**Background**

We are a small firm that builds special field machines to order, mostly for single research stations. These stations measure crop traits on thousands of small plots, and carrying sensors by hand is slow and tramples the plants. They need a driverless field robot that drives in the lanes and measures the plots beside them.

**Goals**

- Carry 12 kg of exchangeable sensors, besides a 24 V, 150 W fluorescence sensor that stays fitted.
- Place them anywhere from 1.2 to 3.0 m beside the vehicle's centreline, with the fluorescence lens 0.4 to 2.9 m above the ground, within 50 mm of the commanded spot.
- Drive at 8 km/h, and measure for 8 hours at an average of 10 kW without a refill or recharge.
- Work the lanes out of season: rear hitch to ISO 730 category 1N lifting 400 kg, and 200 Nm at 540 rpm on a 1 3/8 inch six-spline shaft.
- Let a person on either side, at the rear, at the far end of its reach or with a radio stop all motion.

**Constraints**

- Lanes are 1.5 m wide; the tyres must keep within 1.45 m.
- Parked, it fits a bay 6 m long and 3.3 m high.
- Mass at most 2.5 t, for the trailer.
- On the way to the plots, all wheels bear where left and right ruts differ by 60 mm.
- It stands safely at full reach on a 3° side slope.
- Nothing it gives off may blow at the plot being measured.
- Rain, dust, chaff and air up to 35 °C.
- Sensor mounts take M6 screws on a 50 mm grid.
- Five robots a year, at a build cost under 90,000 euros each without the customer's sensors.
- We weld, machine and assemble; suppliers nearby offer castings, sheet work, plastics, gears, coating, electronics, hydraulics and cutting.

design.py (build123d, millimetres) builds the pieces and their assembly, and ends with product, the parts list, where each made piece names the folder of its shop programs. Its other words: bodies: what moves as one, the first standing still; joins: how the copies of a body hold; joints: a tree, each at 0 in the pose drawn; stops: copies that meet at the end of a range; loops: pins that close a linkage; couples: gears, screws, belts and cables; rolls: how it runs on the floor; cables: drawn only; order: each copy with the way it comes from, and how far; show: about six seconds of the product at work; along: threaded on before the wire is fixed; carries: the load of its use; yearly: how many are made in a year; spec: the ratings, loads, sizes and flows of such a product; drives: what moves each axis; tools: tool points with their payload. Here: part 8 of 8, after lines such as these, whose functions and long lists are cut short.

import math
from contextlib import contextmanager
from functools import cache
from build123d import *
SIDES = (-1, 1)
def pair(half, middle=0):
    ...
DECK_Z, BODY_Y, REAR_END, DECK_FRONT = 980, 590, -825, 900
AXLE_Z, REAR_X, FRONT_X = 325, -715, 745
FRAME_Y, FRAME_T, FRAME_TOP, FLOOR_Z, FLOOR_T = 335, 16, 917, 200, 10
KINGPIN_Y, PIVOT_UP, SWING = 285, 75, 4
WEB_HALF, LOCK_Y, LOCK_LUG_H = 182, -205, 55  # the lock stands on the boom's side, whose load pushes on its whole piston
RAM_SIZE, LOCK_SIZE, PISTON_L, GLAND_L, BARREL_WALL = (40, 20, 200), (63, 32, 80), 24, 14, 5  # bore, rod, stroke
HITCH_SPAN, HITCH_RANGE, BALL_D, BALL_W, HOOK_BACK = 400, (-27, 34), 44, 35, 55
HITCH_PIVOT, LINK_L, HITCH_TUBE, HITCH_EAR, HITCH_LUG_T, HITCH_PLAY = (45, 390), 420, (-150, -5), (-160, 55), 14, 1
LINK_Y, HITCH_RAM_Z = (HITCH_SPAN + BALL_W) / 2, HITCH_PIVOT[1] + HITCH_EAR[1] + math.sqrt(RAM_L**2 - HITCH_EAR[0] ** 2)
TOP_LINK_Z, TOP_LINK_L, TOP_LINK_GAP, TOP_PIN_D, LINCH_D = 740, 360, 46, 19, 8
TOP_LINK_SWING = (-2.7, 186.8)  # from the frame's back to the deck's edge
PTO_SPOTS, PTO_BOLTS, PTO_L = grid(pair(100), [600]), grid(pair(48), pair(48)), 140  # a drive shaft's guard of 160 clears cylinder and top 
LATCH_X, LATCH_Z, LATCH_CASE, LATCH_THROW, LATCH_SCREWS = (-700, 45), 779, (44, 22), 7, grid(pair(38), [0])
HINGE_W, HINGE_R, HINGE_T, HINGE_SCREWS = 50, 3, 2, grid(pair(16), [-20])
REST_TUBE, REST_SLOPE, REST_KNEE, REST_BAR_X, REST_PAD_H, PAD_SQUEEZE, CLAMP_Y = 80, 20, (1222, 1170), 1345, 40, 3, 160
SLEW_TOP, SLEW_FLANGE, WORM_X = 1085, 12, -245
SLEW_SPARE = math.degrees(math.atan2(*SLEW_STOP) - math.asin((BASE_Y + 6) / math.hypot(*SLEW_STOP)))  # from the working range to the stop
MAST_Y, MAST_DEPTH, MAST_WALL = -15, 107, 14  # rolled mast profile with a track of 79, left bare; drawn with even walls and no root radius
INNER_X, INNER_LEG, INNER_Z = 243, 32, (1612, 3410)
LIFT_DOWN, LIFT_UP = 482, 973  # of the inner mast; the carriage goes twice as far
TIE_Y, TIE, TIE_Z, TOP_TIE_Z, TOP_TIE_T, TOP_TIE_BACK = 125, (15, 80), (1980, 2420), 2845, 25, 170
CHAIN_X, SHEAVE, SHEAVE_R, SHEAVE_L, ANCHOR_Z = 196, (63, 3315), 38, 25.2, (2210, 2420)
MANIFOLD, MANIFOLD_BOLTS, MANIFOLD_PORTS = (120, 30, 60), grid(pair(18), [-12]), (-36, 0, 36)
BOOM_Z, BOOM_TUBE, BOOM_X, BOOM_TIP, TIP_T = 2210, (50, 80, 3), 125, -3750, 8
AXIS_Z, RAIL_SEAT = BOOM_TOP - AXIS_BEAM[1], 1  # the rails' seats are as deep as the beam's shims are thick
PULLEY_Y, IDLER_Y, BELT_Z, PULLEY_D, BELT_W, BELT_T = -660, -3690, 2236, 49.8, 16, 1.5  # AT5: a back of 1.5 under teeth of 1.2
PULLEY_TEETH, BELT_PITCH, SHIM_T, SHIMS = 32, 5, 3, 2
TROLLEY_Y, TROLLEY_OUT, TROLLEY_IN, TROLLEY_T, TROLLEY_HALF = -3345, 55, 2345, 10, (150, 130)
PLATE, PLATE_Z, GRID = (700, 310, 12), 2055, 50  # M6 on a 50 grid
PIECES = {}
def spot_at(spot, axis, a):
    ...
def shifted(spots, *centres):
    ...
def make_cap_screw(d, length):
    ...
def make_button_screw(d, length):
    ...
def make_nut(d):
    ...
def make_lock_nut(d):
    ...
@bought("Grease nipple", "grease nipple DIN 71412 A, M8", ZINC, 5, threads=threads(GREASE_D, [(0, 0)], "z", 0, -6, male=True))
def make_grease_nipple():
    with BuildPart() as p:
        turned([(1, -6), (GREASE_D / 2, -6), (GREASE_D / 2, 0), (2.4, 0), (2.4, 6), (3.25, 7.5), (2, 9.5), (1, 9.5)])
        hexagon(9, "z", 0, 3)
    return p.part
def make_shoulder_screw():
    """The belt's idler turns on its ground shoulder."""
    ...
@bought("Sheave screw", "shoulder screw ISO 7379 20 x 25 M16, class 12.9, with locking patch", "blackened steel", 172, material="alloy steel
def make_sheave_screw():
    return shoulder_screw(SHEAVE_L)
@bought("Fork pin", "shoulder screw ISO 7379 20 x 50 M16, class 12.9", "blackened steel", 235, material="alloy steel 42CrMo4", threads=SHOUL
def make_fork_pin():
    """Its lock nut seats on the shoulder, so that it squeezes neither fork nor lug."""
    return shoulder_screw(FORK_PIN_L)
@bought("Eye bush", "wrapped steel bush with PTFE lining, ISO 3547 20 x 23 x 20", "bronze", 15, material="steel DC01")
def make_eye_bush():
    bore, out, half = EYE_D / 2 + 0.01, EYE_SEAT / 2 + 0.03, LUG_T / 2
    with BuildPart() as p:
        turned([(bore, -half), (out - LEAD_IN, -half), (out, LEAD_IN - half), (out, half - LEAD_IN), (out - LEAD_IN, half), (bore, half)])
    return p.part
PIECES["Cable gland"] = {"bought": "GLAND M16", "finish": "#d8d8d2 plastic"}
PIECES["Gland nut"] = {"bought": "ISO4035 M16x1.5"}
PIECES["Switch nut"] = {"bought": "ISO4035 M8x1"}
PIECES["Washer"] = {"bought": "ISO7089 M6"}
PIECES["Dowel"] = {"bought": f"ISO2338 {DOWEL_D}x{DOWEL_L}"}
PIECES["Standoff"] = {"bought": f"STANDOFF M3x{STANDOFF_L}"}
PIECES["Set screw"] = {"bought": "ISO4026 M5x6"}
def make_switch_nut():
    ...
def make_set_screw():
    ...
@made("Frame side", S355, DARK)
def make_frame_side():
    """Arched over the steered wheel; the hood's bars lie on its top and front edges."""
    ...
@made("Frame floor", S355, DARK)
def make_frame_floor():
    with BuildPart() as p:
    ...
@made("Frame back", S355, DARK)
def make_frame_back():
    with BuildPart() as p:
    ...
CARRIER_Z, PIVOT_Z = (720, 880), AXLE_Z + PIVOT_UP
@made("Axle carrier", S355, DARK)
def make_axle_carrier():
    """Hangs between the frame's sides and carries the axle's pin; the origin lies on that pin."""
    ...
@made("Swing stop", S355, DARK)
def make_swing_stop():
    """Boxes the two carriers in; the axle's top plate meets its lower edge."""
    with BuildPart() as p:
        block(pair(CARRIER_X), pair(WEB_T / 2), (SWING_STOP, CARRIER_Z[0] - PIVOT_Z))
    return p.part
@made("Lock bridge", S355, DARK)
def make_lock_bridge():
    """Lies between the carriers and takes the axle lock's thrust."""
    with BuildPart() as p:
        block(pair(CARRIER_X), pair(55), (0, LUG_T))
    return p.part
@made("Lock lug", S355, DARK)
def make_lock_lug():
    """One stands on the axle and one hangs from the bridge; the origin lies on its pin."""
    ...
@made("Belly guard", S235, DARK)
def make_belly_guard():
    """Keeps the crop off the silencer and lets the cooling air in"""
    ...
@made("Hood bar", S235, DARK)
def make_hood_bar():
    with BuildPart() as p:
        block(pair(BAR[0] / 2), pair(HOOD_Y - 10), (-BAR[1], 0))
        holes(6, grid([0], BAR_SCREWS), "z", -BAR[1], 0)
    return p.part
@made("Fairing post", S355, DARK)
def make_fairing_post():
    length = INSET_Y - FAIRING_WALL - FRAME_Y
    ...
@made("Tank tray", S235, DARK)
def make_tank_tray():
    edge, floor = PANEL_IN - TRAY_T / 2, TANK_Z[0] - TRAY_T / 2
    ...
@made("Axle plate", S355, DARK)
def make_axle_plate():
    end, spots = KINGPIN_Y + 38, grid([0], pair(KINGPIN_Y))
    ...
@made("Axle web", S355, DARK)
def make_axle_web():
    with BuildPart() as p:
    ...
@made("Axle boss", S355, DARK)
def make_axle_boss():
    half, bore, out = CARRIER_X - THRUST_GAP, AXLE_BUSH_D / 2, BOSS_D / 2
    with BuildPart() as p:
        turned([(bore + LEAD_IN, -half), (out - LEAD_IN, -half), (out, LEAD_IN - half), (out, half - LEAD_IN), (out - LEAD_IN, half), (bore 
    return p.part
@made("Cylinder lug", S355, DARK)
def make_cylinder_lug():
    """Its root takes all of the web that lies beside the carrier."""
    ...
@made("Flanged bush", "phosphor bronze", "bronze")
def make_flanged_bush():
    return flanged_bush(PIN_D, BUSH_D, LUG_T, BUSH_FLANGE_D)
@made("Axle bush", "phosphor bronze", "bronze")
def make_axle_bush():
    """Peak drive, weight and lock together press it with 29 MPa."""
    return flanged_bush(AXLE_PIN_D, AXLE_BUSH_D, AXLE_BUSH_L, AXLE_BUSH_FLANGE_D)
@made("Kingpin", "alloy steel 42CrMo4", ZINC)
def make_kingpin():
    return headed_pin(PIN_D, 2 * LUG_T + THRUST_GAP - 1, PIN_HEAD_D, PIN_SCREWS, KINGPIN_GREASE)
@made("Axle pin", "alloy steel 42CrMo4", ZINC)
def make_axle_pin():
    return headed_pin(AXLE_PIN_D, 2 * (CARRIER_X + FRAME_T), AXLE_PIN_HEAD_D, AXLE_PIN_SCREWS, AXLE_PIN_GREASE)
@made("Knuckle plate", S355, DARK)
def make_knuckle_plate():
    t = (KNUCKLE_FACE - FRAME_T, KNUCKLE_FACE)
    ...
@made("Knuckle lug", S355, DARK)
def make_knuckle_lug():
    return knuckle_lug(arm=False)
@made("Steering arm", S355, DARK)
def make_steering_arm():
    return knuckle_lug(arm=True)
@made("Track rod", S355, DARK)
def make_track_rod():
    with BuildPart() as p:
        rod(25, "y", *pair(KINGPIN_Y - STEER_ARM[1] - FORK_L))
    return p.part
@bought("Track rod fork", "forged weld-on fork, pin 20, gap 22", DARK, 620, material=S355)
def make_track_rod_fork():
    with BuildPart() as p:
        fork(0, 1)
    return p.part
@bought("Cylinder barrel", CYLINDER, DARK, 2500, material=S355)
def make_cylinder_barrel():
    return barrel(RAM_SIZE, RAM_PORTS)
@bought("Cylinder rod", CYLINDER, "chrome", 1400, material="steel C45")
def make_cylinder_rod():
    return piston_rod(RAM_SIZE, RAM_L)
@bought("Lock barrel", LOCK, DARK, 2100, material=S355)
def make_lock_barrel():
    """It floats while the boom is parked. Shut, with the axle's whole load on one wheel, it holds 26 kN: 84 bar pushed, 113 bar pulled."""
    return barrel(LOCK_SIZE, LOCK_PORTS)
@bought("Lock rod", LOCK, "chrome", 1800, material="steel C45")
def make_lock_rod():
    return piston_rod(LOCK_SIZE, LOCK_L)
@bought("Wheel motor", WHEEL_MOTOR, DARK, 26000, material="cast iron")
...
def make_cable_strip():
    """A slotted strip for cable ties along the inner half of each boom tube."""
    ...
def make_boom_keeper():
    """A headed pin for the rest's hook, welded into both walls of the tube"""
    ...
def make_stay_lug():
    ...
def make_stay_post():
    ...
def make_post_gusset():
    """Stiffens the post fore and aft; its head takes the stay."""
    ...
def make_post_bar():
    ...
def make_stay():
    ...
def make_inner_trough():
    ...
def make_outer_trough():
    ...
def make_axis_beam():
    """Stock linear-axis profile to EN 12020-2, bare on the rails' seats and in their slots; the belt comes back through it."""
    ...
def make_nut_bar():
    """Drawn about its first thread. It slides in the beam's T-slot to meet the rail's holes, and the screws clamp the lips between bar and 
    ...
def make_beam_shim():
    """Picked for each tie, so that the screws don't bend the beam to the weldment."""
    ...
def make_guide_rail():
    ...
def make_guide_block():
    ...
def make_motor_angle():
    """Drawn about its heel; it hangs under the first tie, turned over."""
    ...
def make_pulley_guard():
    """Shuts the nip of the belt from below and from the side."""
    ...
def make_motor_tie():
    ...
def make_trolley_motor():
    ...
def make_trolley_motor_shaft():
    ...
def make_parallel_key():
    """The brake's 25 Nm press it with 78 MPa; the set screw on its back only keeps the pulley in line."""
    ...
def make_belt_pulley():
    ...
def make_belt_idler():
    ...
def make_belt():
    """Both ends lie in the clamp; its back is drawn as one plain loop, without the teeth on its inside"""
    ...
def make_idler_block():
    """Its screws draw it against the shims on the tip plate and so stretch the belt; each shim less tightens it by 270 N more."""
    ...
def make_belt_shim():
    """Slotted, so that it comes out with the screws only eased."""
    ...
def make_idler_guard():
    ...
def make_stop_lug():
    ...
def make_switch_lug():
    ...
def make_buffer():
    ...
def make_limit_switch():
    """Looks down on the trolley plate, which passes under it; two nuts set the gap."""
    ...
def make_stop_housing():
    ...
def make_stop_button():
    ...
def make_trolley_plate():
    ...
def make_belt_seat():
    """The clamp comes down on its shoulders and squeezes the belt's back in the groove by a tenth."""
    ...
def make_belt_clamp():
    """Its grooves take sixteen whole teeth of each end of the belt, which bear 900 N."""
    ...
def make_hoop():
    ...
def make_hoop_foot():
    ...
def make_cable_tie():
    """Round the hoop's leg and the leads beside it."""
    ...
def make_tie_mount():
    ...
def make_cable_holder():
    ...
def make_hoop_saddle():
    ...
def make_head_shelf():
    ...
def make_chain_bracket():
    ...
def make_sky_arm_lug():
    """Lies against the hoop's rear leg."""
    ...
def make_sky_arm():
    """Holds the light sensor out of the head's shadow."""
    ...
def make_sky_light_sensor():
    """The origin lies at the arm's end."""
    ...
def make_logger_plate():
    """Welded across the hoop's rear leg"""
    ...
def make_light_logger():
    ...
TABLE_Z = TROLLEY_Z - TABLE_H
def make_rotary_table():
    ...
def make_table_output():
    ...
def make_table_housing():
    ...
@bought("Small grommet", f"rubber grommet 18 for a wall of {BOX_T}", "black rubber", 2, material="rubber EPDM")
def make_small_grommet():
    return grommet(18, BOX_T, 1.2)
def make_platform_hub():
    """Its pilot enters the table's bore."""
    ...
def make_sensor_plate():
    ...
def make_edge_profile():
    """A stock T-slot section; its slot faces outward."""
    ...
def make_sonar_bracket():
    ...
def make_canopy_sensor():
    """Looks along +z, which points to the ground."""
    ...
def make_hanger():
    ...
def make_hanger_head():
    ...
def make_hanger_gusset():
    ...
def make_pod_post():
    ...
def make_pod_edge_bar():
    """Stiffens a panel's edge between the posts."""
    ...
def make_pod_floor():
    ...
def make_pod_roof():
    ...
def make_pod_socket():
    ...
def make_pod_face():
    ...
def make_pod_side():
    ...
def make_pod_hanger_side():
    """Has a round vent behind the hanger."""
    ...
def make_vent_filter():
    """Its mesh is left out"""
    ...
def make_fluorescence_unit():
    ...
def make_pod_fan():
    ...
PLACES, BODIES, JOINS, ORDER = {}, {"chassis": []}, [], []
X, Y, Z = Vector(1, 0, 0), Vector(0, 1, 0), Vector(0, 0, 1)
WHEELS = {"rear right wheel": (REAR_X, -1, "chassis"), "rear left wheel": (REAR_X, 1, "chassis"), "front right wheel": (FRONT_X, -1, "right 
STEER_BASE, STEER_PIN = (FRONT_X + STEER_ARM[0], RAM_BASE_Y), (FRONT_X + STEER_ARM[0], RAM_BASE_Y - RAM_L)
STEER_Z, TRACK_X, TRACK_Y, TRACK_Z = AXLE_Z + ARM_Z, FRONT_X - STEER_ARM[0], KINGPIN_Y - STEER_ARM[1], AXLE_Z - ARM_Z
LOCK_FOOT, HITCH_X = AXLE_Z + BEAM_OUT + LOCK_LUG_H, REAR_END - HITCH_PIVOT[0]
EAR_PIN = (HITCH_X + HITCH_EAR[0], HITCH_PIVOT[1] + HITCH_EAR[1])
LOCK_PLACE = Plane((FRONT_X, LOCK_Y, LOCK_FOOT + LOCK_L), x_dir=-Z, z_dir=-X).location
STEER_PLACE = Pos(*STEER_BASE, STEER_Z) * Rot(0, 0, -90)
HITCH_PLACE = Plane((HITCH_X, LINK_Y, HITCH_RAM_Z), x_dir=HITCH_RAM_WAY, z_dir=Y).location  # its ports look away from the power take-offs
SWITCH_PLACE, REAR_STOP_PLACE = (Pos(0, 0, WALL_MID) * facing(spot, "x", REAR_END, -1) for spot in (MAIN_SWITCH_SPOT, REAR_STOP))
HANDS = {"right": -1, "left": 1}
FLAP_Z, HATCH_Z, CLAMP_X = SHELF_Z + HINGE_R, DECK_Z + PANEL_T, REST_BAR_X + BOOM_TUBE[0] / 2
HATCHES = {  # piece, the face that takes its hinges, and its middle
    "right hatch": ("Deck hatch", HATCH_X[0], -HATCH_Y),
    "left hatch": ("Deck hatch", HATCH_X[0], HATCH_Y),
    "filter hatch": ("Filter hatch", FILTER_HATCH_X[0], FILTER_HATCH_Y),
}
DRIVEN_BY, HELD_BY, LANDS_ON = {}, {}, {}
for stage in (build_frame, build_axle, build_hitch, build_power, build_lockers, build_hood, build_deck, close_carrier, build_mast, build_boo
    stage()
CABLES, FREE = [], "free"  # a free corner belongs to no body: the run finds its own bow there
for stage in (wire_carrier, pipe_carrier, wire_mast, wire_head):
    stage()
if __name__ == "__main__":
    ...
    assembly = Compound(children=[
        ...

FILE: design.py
        *[place * make_converter() for place in PLACES["Converter"]],  # Converter
        *[place * make_measuring_computer() for place in PLACES["Measuring computer"]],  # Measuring computer
        *[place * make_ethernet_switch() for place in PLACES["Ethernet switch"]],  # Ethernet switch
        *[place * make_servo_drive() for place in PLACES["Servo drive"]],  # Servo drive
        *[place * make_nut(4) for place in PLACES["Nut M4"]],  # Nut M4

        *[place * make_cabinet_lid() for place in PLACES["Cabinet lid"]],  # Cabinet lid
        *[place * make_cabinet_gasket() for place in PLACES["Cabinet gasket"]],  # Cabinet gasket
        *[place * make_lift_energy_chain() for place in PLACES["Lift energy chain"]],  # Lift energy chain
        *[place * make_lift_chain_end() for place in PLACES["Lift chain end"]],  # Lift chain end
        *[place * make_boom_flange() for place in PLACES["Boom flange"]],  # Boom flange
        *[place * make_boom_tube() for place in PLACES["Boom tube"]],  # Boom tube
        *[place * make_root_plate() for place in PLACES["Root plate"]],  # Root plate
        *[place * make_tip_plate() for place in PLACES["Tip plate"]],  # Tip plate
        *[place * make_boom_tie() for place in PLACES["Boom tie"]],  # Boom tie
        *[place * make_motor_tie() for place in PLACES["Motor tie"]],  # Motor tie
        *[place * make_stop_lug() for place in PLACES["Stop lug"]],  # Stop lug
        *[place * make_switch_lug() for place in PLACES["Switch lug"]],  # Switch lug
        *[place * make_side_guard() for place in PLACES["Side guard"]],  # Side guard
        *[place * make_boom_rib() for place in PLACES["Boom rib"]],  # Boom rib
        *[place * make_sling_lug() for place in PLACES["Sling lug"]],  # Sling lug
        *[place * make_cable_strip() for place in PLACES["Cable strip"]],  # Cable strip
        *[place * make_boom_keeper() for place in PLACES["Boom keeper"]],  # Boom keeper
        *[place * make_stay_lug() for place in PLACES["Stay lug"]],  # Stay lug
        *[place * make_stay_post() for place in PLACES["Stay post"]],  # Stay post
        *[place * make_post_gusset() for place in PLACES["Post gusset"]],  # Post gusset
        *[place * make_post_bar() for place in PLACES["Post bar"]],  # Post bar
        *[place * make_limit_switch() for place in PLACES["Limit switch"]],  # Limit switch
        *[place * make_switch_nut() for place in PLACES["Switch nut"]],  # Switch nut
        *[place * make_beam_shim() for place in PLACES["Beam shim"]],  # Beam shim
        *[place * make_axis_beam() for place in PLACES["Axis beam"]],  # Axis beam
        *[place * make_inner_trough() for place in PLACES["Inner trough"]],  # Inner trough
        *[place * make_outer_trough() for place in PLACES["Outer trough"]],  # Outer trough
        *[place * make_nut_bar() for place in PLACES["Nut bar"]],  # Nut bar
        *[place * make_guide_rail() for place in PLACES["Guide rail"]],  # Guide rail
        *[place * make_guide_block() for place in PLACES["Guide block"]],  # Guide block
        *[place * make_cap_screw(4, 16) for place in PLACES["Cap screw M4x16"]],  # Cap screw M4x16
        *[place * make_motor_angle() for place in PLACES["Motor angle"]],  # Motor angle
        *[place * make_trolley_motor() for place in PLACES["Trolley motor"]],  # Trolley motor
        *[place * make_trolley_motor_shaft() for place in PLACES["Trolley motor shaft"]],  # Trolley motor shaft
        *[place * make_parallel_key() for place in PLACES["Parallel key"]],  # Parallel key
        *[place * make_cap_screw(5, 16) for place in PLACES["Cap screw M5x16"]],  # Cap screw M5x16
        *[place * make_belt_pulley() for place in PLACES["Belt pulley"]],  # Belt pulley
        *[place * make_set_screw() for place in PLACES["Set screw"]],  # Set screw
        *[place * make_idler_block() for place in PLACES["Idler block"]],  # Idler block
        *[place * make_belt_idler() for place in PLACES["Belt idler"]],  # Belt idler
        *[place * make_shoulder_screw() for place in PLACES["Shoulder screw"]],  # Shoulder screw
        *[place * make_idler_guard() for place in PLACES["Idler guard"]],  # Idler guard
        *[place * make_belt_shim() for place in PLACES["Belt shim"]],  # Belt shim
        *[place * make_belt_clamp() for place in PLACES["Belt clamp"]],  # Belt clamp
        *[place * make_belt() for place in PLACES["Belt"]],  # Belt
        *[place * make_pulley_guard() for place in PLACES["Pulley guard"]],  # Pulley guard
        *[place * make_cap_screw(4, 8) for place in PLACES["Cap screw M4x8"]],  # Cap screw M4x8
        *[place * make_buffer() for place in PLACES["Buffer"]],  # Buffer
        *[place * make_cap_screw(16, 35) for place in PLACES["Cap screw M16x35"]],  # Cap screw M16x35
        *[place * make_stay() for place in PLACES["Stay"]],  # Stay
        *[place * make_lock_nut(12) for place in PLACES["Lock nut M12"]],  # Lock nut M12
        *[place * make_end_cap() for place in PLACES["End cap"]],  # End cap
        *[place * make_head_chain_run() for place in PLACES["Head chain run"]],  # Head chain run
        *[place * make_head_chain_bow() for place in PLACES["Head chain bow"]],  # Head chain bow
        *[place * make_button_screw(6, 25) for place in PLACES["Button screw M6x25"]],  # Button screw M6x25
        *[place * make_stop_housing() for place in PLACES["Stop housing"]],  # Stop housing
        *[place * make_stop_button() for place in PLACES["Stop button"]],  # Stop button
        *[place * make_junction_box() for place in PLACES["Junction box"]],  # Junction box
        *[place * make_terminal_rail() for place in PLACES["Terminal rail"]],  # Terminal rail
        *[place * make_junction_lid() for place in PLACES["Junction lid"]],  # Junction lid
        *[place * make_junction_gasket() for place in PLACES["Junction gasket"]],  # Junction gasket
        *[place * make_tie_mount() for place in PLACES["Tie mount"]],  # Tie mount
        *[place * make_belt_seat() for place in PLACES["Belt seat"]],  # Belt seat
        *[place * make_trolley_plate() for place in PLACES["Trolley plate"]],  # Trolley plate
        *[place * make_rotary_table() for place in PLACES["Rotary table"]],  # Rotary table
        *[place * make_table_output() for place in PLACES["Table output"]],  # Table output
        *[place * make_cap_screw(5, 20) for place in PLACES["Cap screw M5x20"]],  # Cap screw M5x20
        *[place * make_cap_screw(5, 30) for place in PLACES["Cap screw M5x30"]],  # Cap screw M5x30
        *[place * make_table_housing() for place in PLACES["Table housing"]],  # Table housing
        *[place * make_hoop() for place in PLACES["Hoop"]],  # Hoop
        *[place * make_hoop_foot() for place in PLACES["Hoop foot"]],  # Hoop foot
        *[place * make_chain_bracket() for place in PLACES["Chain bracket"]],  # Chain bracket
        *[place * make_hoop_saddle() for place in PLACES["Hoop saddle"]],  # Hoop saddle
        *[place * make_head_shelf() for place in PLACES["Head shelf"]],  # Head shelf
        *[place * make_sky_arm_lug() for place in PLACES["Sky arm lug"]],  # Sky arm lug
        *[place * make_logger_plate() for place in PLACES["Logger plate"]],  # Logger plate
        *[place * make_cable_tie() for place in PLACES["Cable tie"]],  # Cable tie
        *[place * make_instrument_box() for place in PLACES["Instrument box"]],  # Instrument box
        *[place * make_nut(6) for place in PLACES["Nut M6"]],  # Nut M6
        *[place * make_head_switch() for place in PLACES["Head switch"]],  # Head switch
        *[place * make_instrument_lid() for place in PLACES["Instrument lid"]],  # Instrument lid
        *[place * make_instrument_gasket() for place in PLACES["Instrument gasket"]],  # Instrument gasket
        *[place * make_weather_transmitter() for place in PLACES["Weather transmitter"]],  # Weather transmitter
        *[place * make_cap_screw(5, 12) for place in PLACES["Cap screw M5x12"]],  # Cap screw M5x12
        *[place * make_light_logger() for place in PLACES["Light logger"]],  # Light logger
        *[place * make_cap_screw(5, 10) for place in PLACES["Cap screw M5x10"]],  # Cap screw M5x10
        *[place * make_sky_arm() for place in PLACES["Sky arm"]],  # Sky arm
        *[place * make_sky_light_sensor() for place in PLACES["Sky light sensor"]],  # Sky light sensor
        *[place * make_platform_hub() for place in PLACES["Platform hub"]],  # Platform hub
        *[place * make_sensor_plate() for place in PLACES["Sensor plate"]],  # Sensor plate
        *[place * make_edge_profile() for place in PLACES["Edge profile"]],  # Edge profile
        *[place * make_sonar_bracket() for place in PLACES["Sonar bracket"]],  # Sonar bracket
        *[place * make_canopy_sensor() for place in PLACES["Canopy sensor"]],  # Canopy sensor
        *[place * make_cap_screw(6, 60) for place in PLACES["Cap screw M6x60"]],  # Cap screw M6x60
        *[place * make_pod_floor() for place in PLACES["Pod floor"]],  # Pod floor
        *[place * make_pod_post() for place in PLACES["Pod post"]],  # Pod post
        *[place * make_fluorescence_unit() for place in PLACES["Fluorescence unit"]],  # Fluorescence unit
        *[place * make_pod_roof() for place in PLACES["Pod roof"]],  # Pod roof
        *[place * make_pod_socket() for place in PLACES["Pod socket"]],  # Pod socket
        *[place * make_pod_side() for place in PLACES["Pod side"]],  # Pod side
        *[place * make_pod_edge_bar() for place in PLACES["Pod edge bar"]],  # Pod edge bar
        *[place * make_button_screw(3, 8) for place in PLACES["Button screw M3x8"]],  # Button screw M3x8
        *[place * make_pod_hanger_side() for place in PLACES["Pod hanger side"]],  # Pod hanger side
        *[place * make_vent_filter() for place in PLACES["Vent filter"]],  # Vent filter
        *[place * make_pod_face() for place in PLACES["Pod face"]],  # Pod face
        *[place * make_pod_fan() for place in PLACES["Pod fan"]],  # Pod fan
        *[place * make_cable_holder() for place in PLACES["Cable holder"]],  # Cable holder
        *[place * make_hanger() for place in PLACES["Hanger"]],  # Hanger
        *[place * make_hanger_head() for place in PLACES["Hanger head"]],  # Hanger head
        *[place * make_hanger_gusset() for place in PLACES["Hanger gusset"]],  # Hanger gusset
        *[place * make_cap_screw(6, 35) for place in PLACES["Cap screw M6x35"]],  # Cap screw M6x35
    ])


def hinge(name, base, moves, at, axis, span=None, **more):
    return {"name": name, "type": "hinge", "on": base, "moves": moves, "at": list(at), "axis": list(axis), **({"range": span} if span else {}), **more}


def slide(name, base, moves, at, axis, span, **more):
    return {**hinge(name, base, moves, at, axis, span, **more), "type": "slide"}


def cylinder_joints(name, base, place, size=RAM_SIZE):
    at, plane = place.position, Plane(place)
    return [hinge(f"{name} barrel", base, f"{name} barrel", at, plane.z_dir), slide(f"{name} rod", f"{name} barrel", f"{name} rod", at, plane.x_dir, list(pair(size[2] / 2)))]


def hand_joints(hand, s):
    """What is worked by hand on one side: the flap with its latches, and the boom's clamp."""
    flap, clamp, hook = (f"{hand} {name}" for name in ("flap", "clamp", "hook"))
    latches = {f"{hand} latch {k}": x for k, x in enumerate(LATCH_X, 1)}
    lever_pin, hook_pin = (spot_at(spot, "y", s * CLAMP_Y) for spot in shifted([HANDLE, HOOK_PIN], (CLAMP_X, REST_KNEE[1])))
    return [
        hinge(flap, "chassis", flap, (LATCH_X[1], s * BODY_Y, FLAP_Z), -s * X, [0, 90], holds_by=HELD_BY[flap], after=dict.fromkeys(latches, -LATCH_THROW)),
        *(slide(latch, flap, latch, (x, s * BODY_Y, LATCH_Z), Z, [-LATCH_THROW, 0], holds_by=HELD_BY[latch]) for latch, x in latches.items()),
        hinge(clamp, "chassis", clamp, lever_pin, -Y, [0, HANDLE_THROW], holds_by="hand", after={hook: HOOK_OPEN}),
        hinge(hook, clamp, hook, hook_pin, -Y, list(HOOK_SWING), holds_by=HELD_BY[hook]),
    ]


def drive(joint, by, rated, peak, speed, brake=True):
    return {"joint": joint, "by": DRIVEN_BY[by][:2], "rated": rated, "peak": peak, "speed": speed, "brake": brake}


def lifted(height):
    """The chains turn the sheaves as the inner mast moves."""
    return {"lift": height, **{f"{end} sheave": round(-math.degrees(height / SHEAVE_R)) for end in ("rear", "front")}}


def lift_oil(port):
    """From the manifold's middle union to that of one cylinder; the other passages lie in hoses and bought units."""
    y, z = TIE_Y - MANIFOLD[1] / 2, TIE_Z[0] - MANIFOLD[2] / 2 - 25
    return {"of": "oil", "bar": 180, "in": [0, y, z], "out": [port, y, z], "bore": 8}


product = {
    "name": "FieldCOP field phenotyping robot",
    "yearly": 5,

    "pieces": {name: PIECES[name] for name in PLACES},
    "bodies": BODIES,
    "joins": JOINS,
    "joints": [
        hinge("axle swing", "chassis", "axle", (FRONT_X, 0, PIVOT_Z), X, list(pair(SWING)), holds_by=DRIVEN_BY["lock"]),
        *cylinder_joints("lock", "chassis", LOCK_PLACE, LOCK_SIZE),
        hinge("steering", "axle", "right knuckle", (FRONT_X, -KINGPIN_Y, AXLE_Z), Z, [-35, 30]),
        hinge("left kingpin", "axle", "left knuckle", (FRONT_X, KINGPIN_Y, AXLE_Z), Z),
        hinge("track rod", "right knuckle", "track rod", (TRACK_X, -TRACK_Y, TRACK_Z), Z),
        *cylinder_joints("steering", "axle", STEER_PLACE),
        *(hinge(wheel, body, wheel, (x, s * FRAME_Y, AXLE_Z), Y) for wheel, (x, s, body) in WHEELS.items()),
        hinge("hitch", "chassis", "hitch", (HITCH_X, 0, HITCH_PIVOT[1]), Y, list(HITCH_RANGE)),
        *cylinder_joints("hitch", "chassis", HITCH_PLACE),
        hinge("top link", "chassis", "top link", (HITCH_X, 0, TOP_LINK_Z), Y, list(TOP_LINK_SWING), holds_by="hand", after={"hitch": HITCH_RANGE[0]}),
        hinge("main switch", "chassis", "main switch", SWITCH_PLACE.position, -X, [0, 90], holds_by=HELD_BY["main switch"]),
        *(joint for hand, s in HANDS.items() for joint in hand_joints(hand, s)),
        *(hinge(hatch, "chassis", hatch, (face + HINGE_R, middle, HATCH_Z), -Y, [0, 90], holds_by=HELD_BY[hatch]) for hatch, (_, face, middle) in HATCHES.items()),
        *(hinge(name, "chassis", name, (REAR_END, *spot), X) for name, spot in zip(("right take-off", "left take-off"), PTO_SPOTS)),
        hinge("slew", "chassis", "turret", (0, 0, SLEW_TOP), Z, [-SLEW_SPARE, 90 + SLEW_SPARE]),  # its end switches keep it within 0 and 90
        slide("lift", "turret", "inner mast", (0, MAST_Y, INNER_Z[0]), Z, [-LIFT_DOWN, LIFT_UP]),
        slide("carriage", "inner mast", "carriage", (0, MAST_Y, BOOM_Z), Z, [-LIFT_DOWN, LIFT_UP]),
        *(hinge(f"{end} sheave", "inner mast", f"{end} sheave", (x, *SHEAVE), X) for end, x in zip(("rear", "front"), pair(CHAIN_X))),
        slide("trolley", "carriage", "trolley", (0, TROLLEY_Y, AXIS_Z), Y, [-TROLLEY_OUT, TROLLEY_IN]),
        hinge("belt pulley", "carriage", "belt pulley", (0, PULLEY_Y, BELT_Z), X),
        hinge("belt idler", "carriage", "belt idler", (0, IDLER_Y, BELT_Z), X),
        hinge("platform", "trolley", "platform", (0, TROLLEY_Y, TABLE_Z), Z, [-90, 90]),
    ],
    "stops": [
        *({"joint": "slew", "at": at, "between": ["Base plate-1", "Slew stop-1"]} for at in (-SLEW_SPARE, 90 + SLEW_SPARE)),
        *({"joint": "axle swing", "at": s * SWING, "between": ["Axle plate-2", f"Swing stop-{k}"]} for k, s in enumerate(SIDES, 1)),
        *({"joint": "trolley", "at": at, "between": ["Trolley plate-1", f"Buffer-{k}"]} for k, at in enumerate((-TROLLEY_OUT, TROLLEY_IN), 1)),
        *({"joint": name, "at": 90, "between": between} for name, between in LANDS_ON.items()),
    ],
    "loops": [
        {"between": ["lock rod", "axle"], "at": [FRONT_X, LOCK_Y, LOCK_FOOT], "axis": X},
        {"between": ["track rod", "left knuckle"], "at": [TRACK_X, TRACK_Y, TRACK_Z], "axis": Z},
        {"between": ["steering rod", "right knuckle"], "at": [*STEER_PIN, STEER_Z], "axis": Z},
        {"between": ["hitch rod", "hitch"], "at": spot_at(EAR_PIN, "y", LINK_Y), "axis": Y},
    ],
    "couples": [
        {"follows": "carriage", "drive": "lift", "ratio": 1, "cable": True},  # two leaf chains over the sheaves
        {"follows": "belt pulley", "drive": "trolley", "ratio": 360 / (PULLEY_TEETH * BELT_PITCH), "between": ["Belt pulley-1", "Belt clamp-1"], "belt": "Belt-1"},
        {"follows": "belt idler", "drive": "belt pulley", "between": ["Belt idler-1", "Belt pulley-1"], "belt": "Belt-1"},
    ],
    "rolls": {"along": X, "wheels": [[wheel, f"Tyre-{k}"] for k, wheel in enumerate(WHEELS, 1)]},
    "drives": [  # the brake of a cylinder is its holding valve, that of the slewing drive its worm
        *(drive(wheel, wheel, 1000, 1250, 390) for wheel in WHEELS),  # 398 cm3 at 175 and 210 bar; 390 deg/s is 8 km/h
        drive("steering", "steering", 1600, 2000, 20),  # 15 kN pull on the arm at full lock
        drive("hitch", "hitch", 2000, 2600, 15),
        *(drive(name, name, 200, 240, 3240, False) for name in ("right take-off", "left take-off")),  # each alone; in series they share this torque
        drive("slew", "slew", 1500, 3000, 5),
        drive("lift", "lift", 14000, 25000, 75),  # two plungers of 30 at 100 and 180 bar, the carriage at 150 mm/s; only one is named
        drive("trolley", "trolley", 450, 650, 300),  # the motor could give 800 N; its current is limited to what the belt's teeth bear
        drive("platform", "platform", 10, 28, 20),  # 0.32 Nm x 50 x 0.62
    ],
    "tools": [{"on": "Sensor plate-1", "at": [0, TROLLEY_Y, PLATE_Z], "payload_kg": 12}],
    "carries": [{"on": ["Sensor plate-1"], "newtons": 120}],
    "cables": CABLES,
    "order": ORDER,
    "show": [
        {"move": {**lifted(500), "trolley": 1500, "slew": 90, "steering": 20}, "seconds": 1.4},
        {"move": {"steering": 0}, "seconds": 0.4},
        {"move": {"roll": 1200}, "seconds": 1},
        {"move": {"slew": 0}, "seconds": 1},
        {"move": {**lifted(-150), "trolley": -TROLLEY_OUT, "platform": 90}, "seconds": 1.3},
        {"move": {**lifted(0), "trolley": 0, "platform": 0}, "seconds": 1},
    ],
    "spec": {"grams": 2160000, "volts": 24, "flows": [lift_oil(port) for port in MANIFOLD_PORTS[::2]]},
}
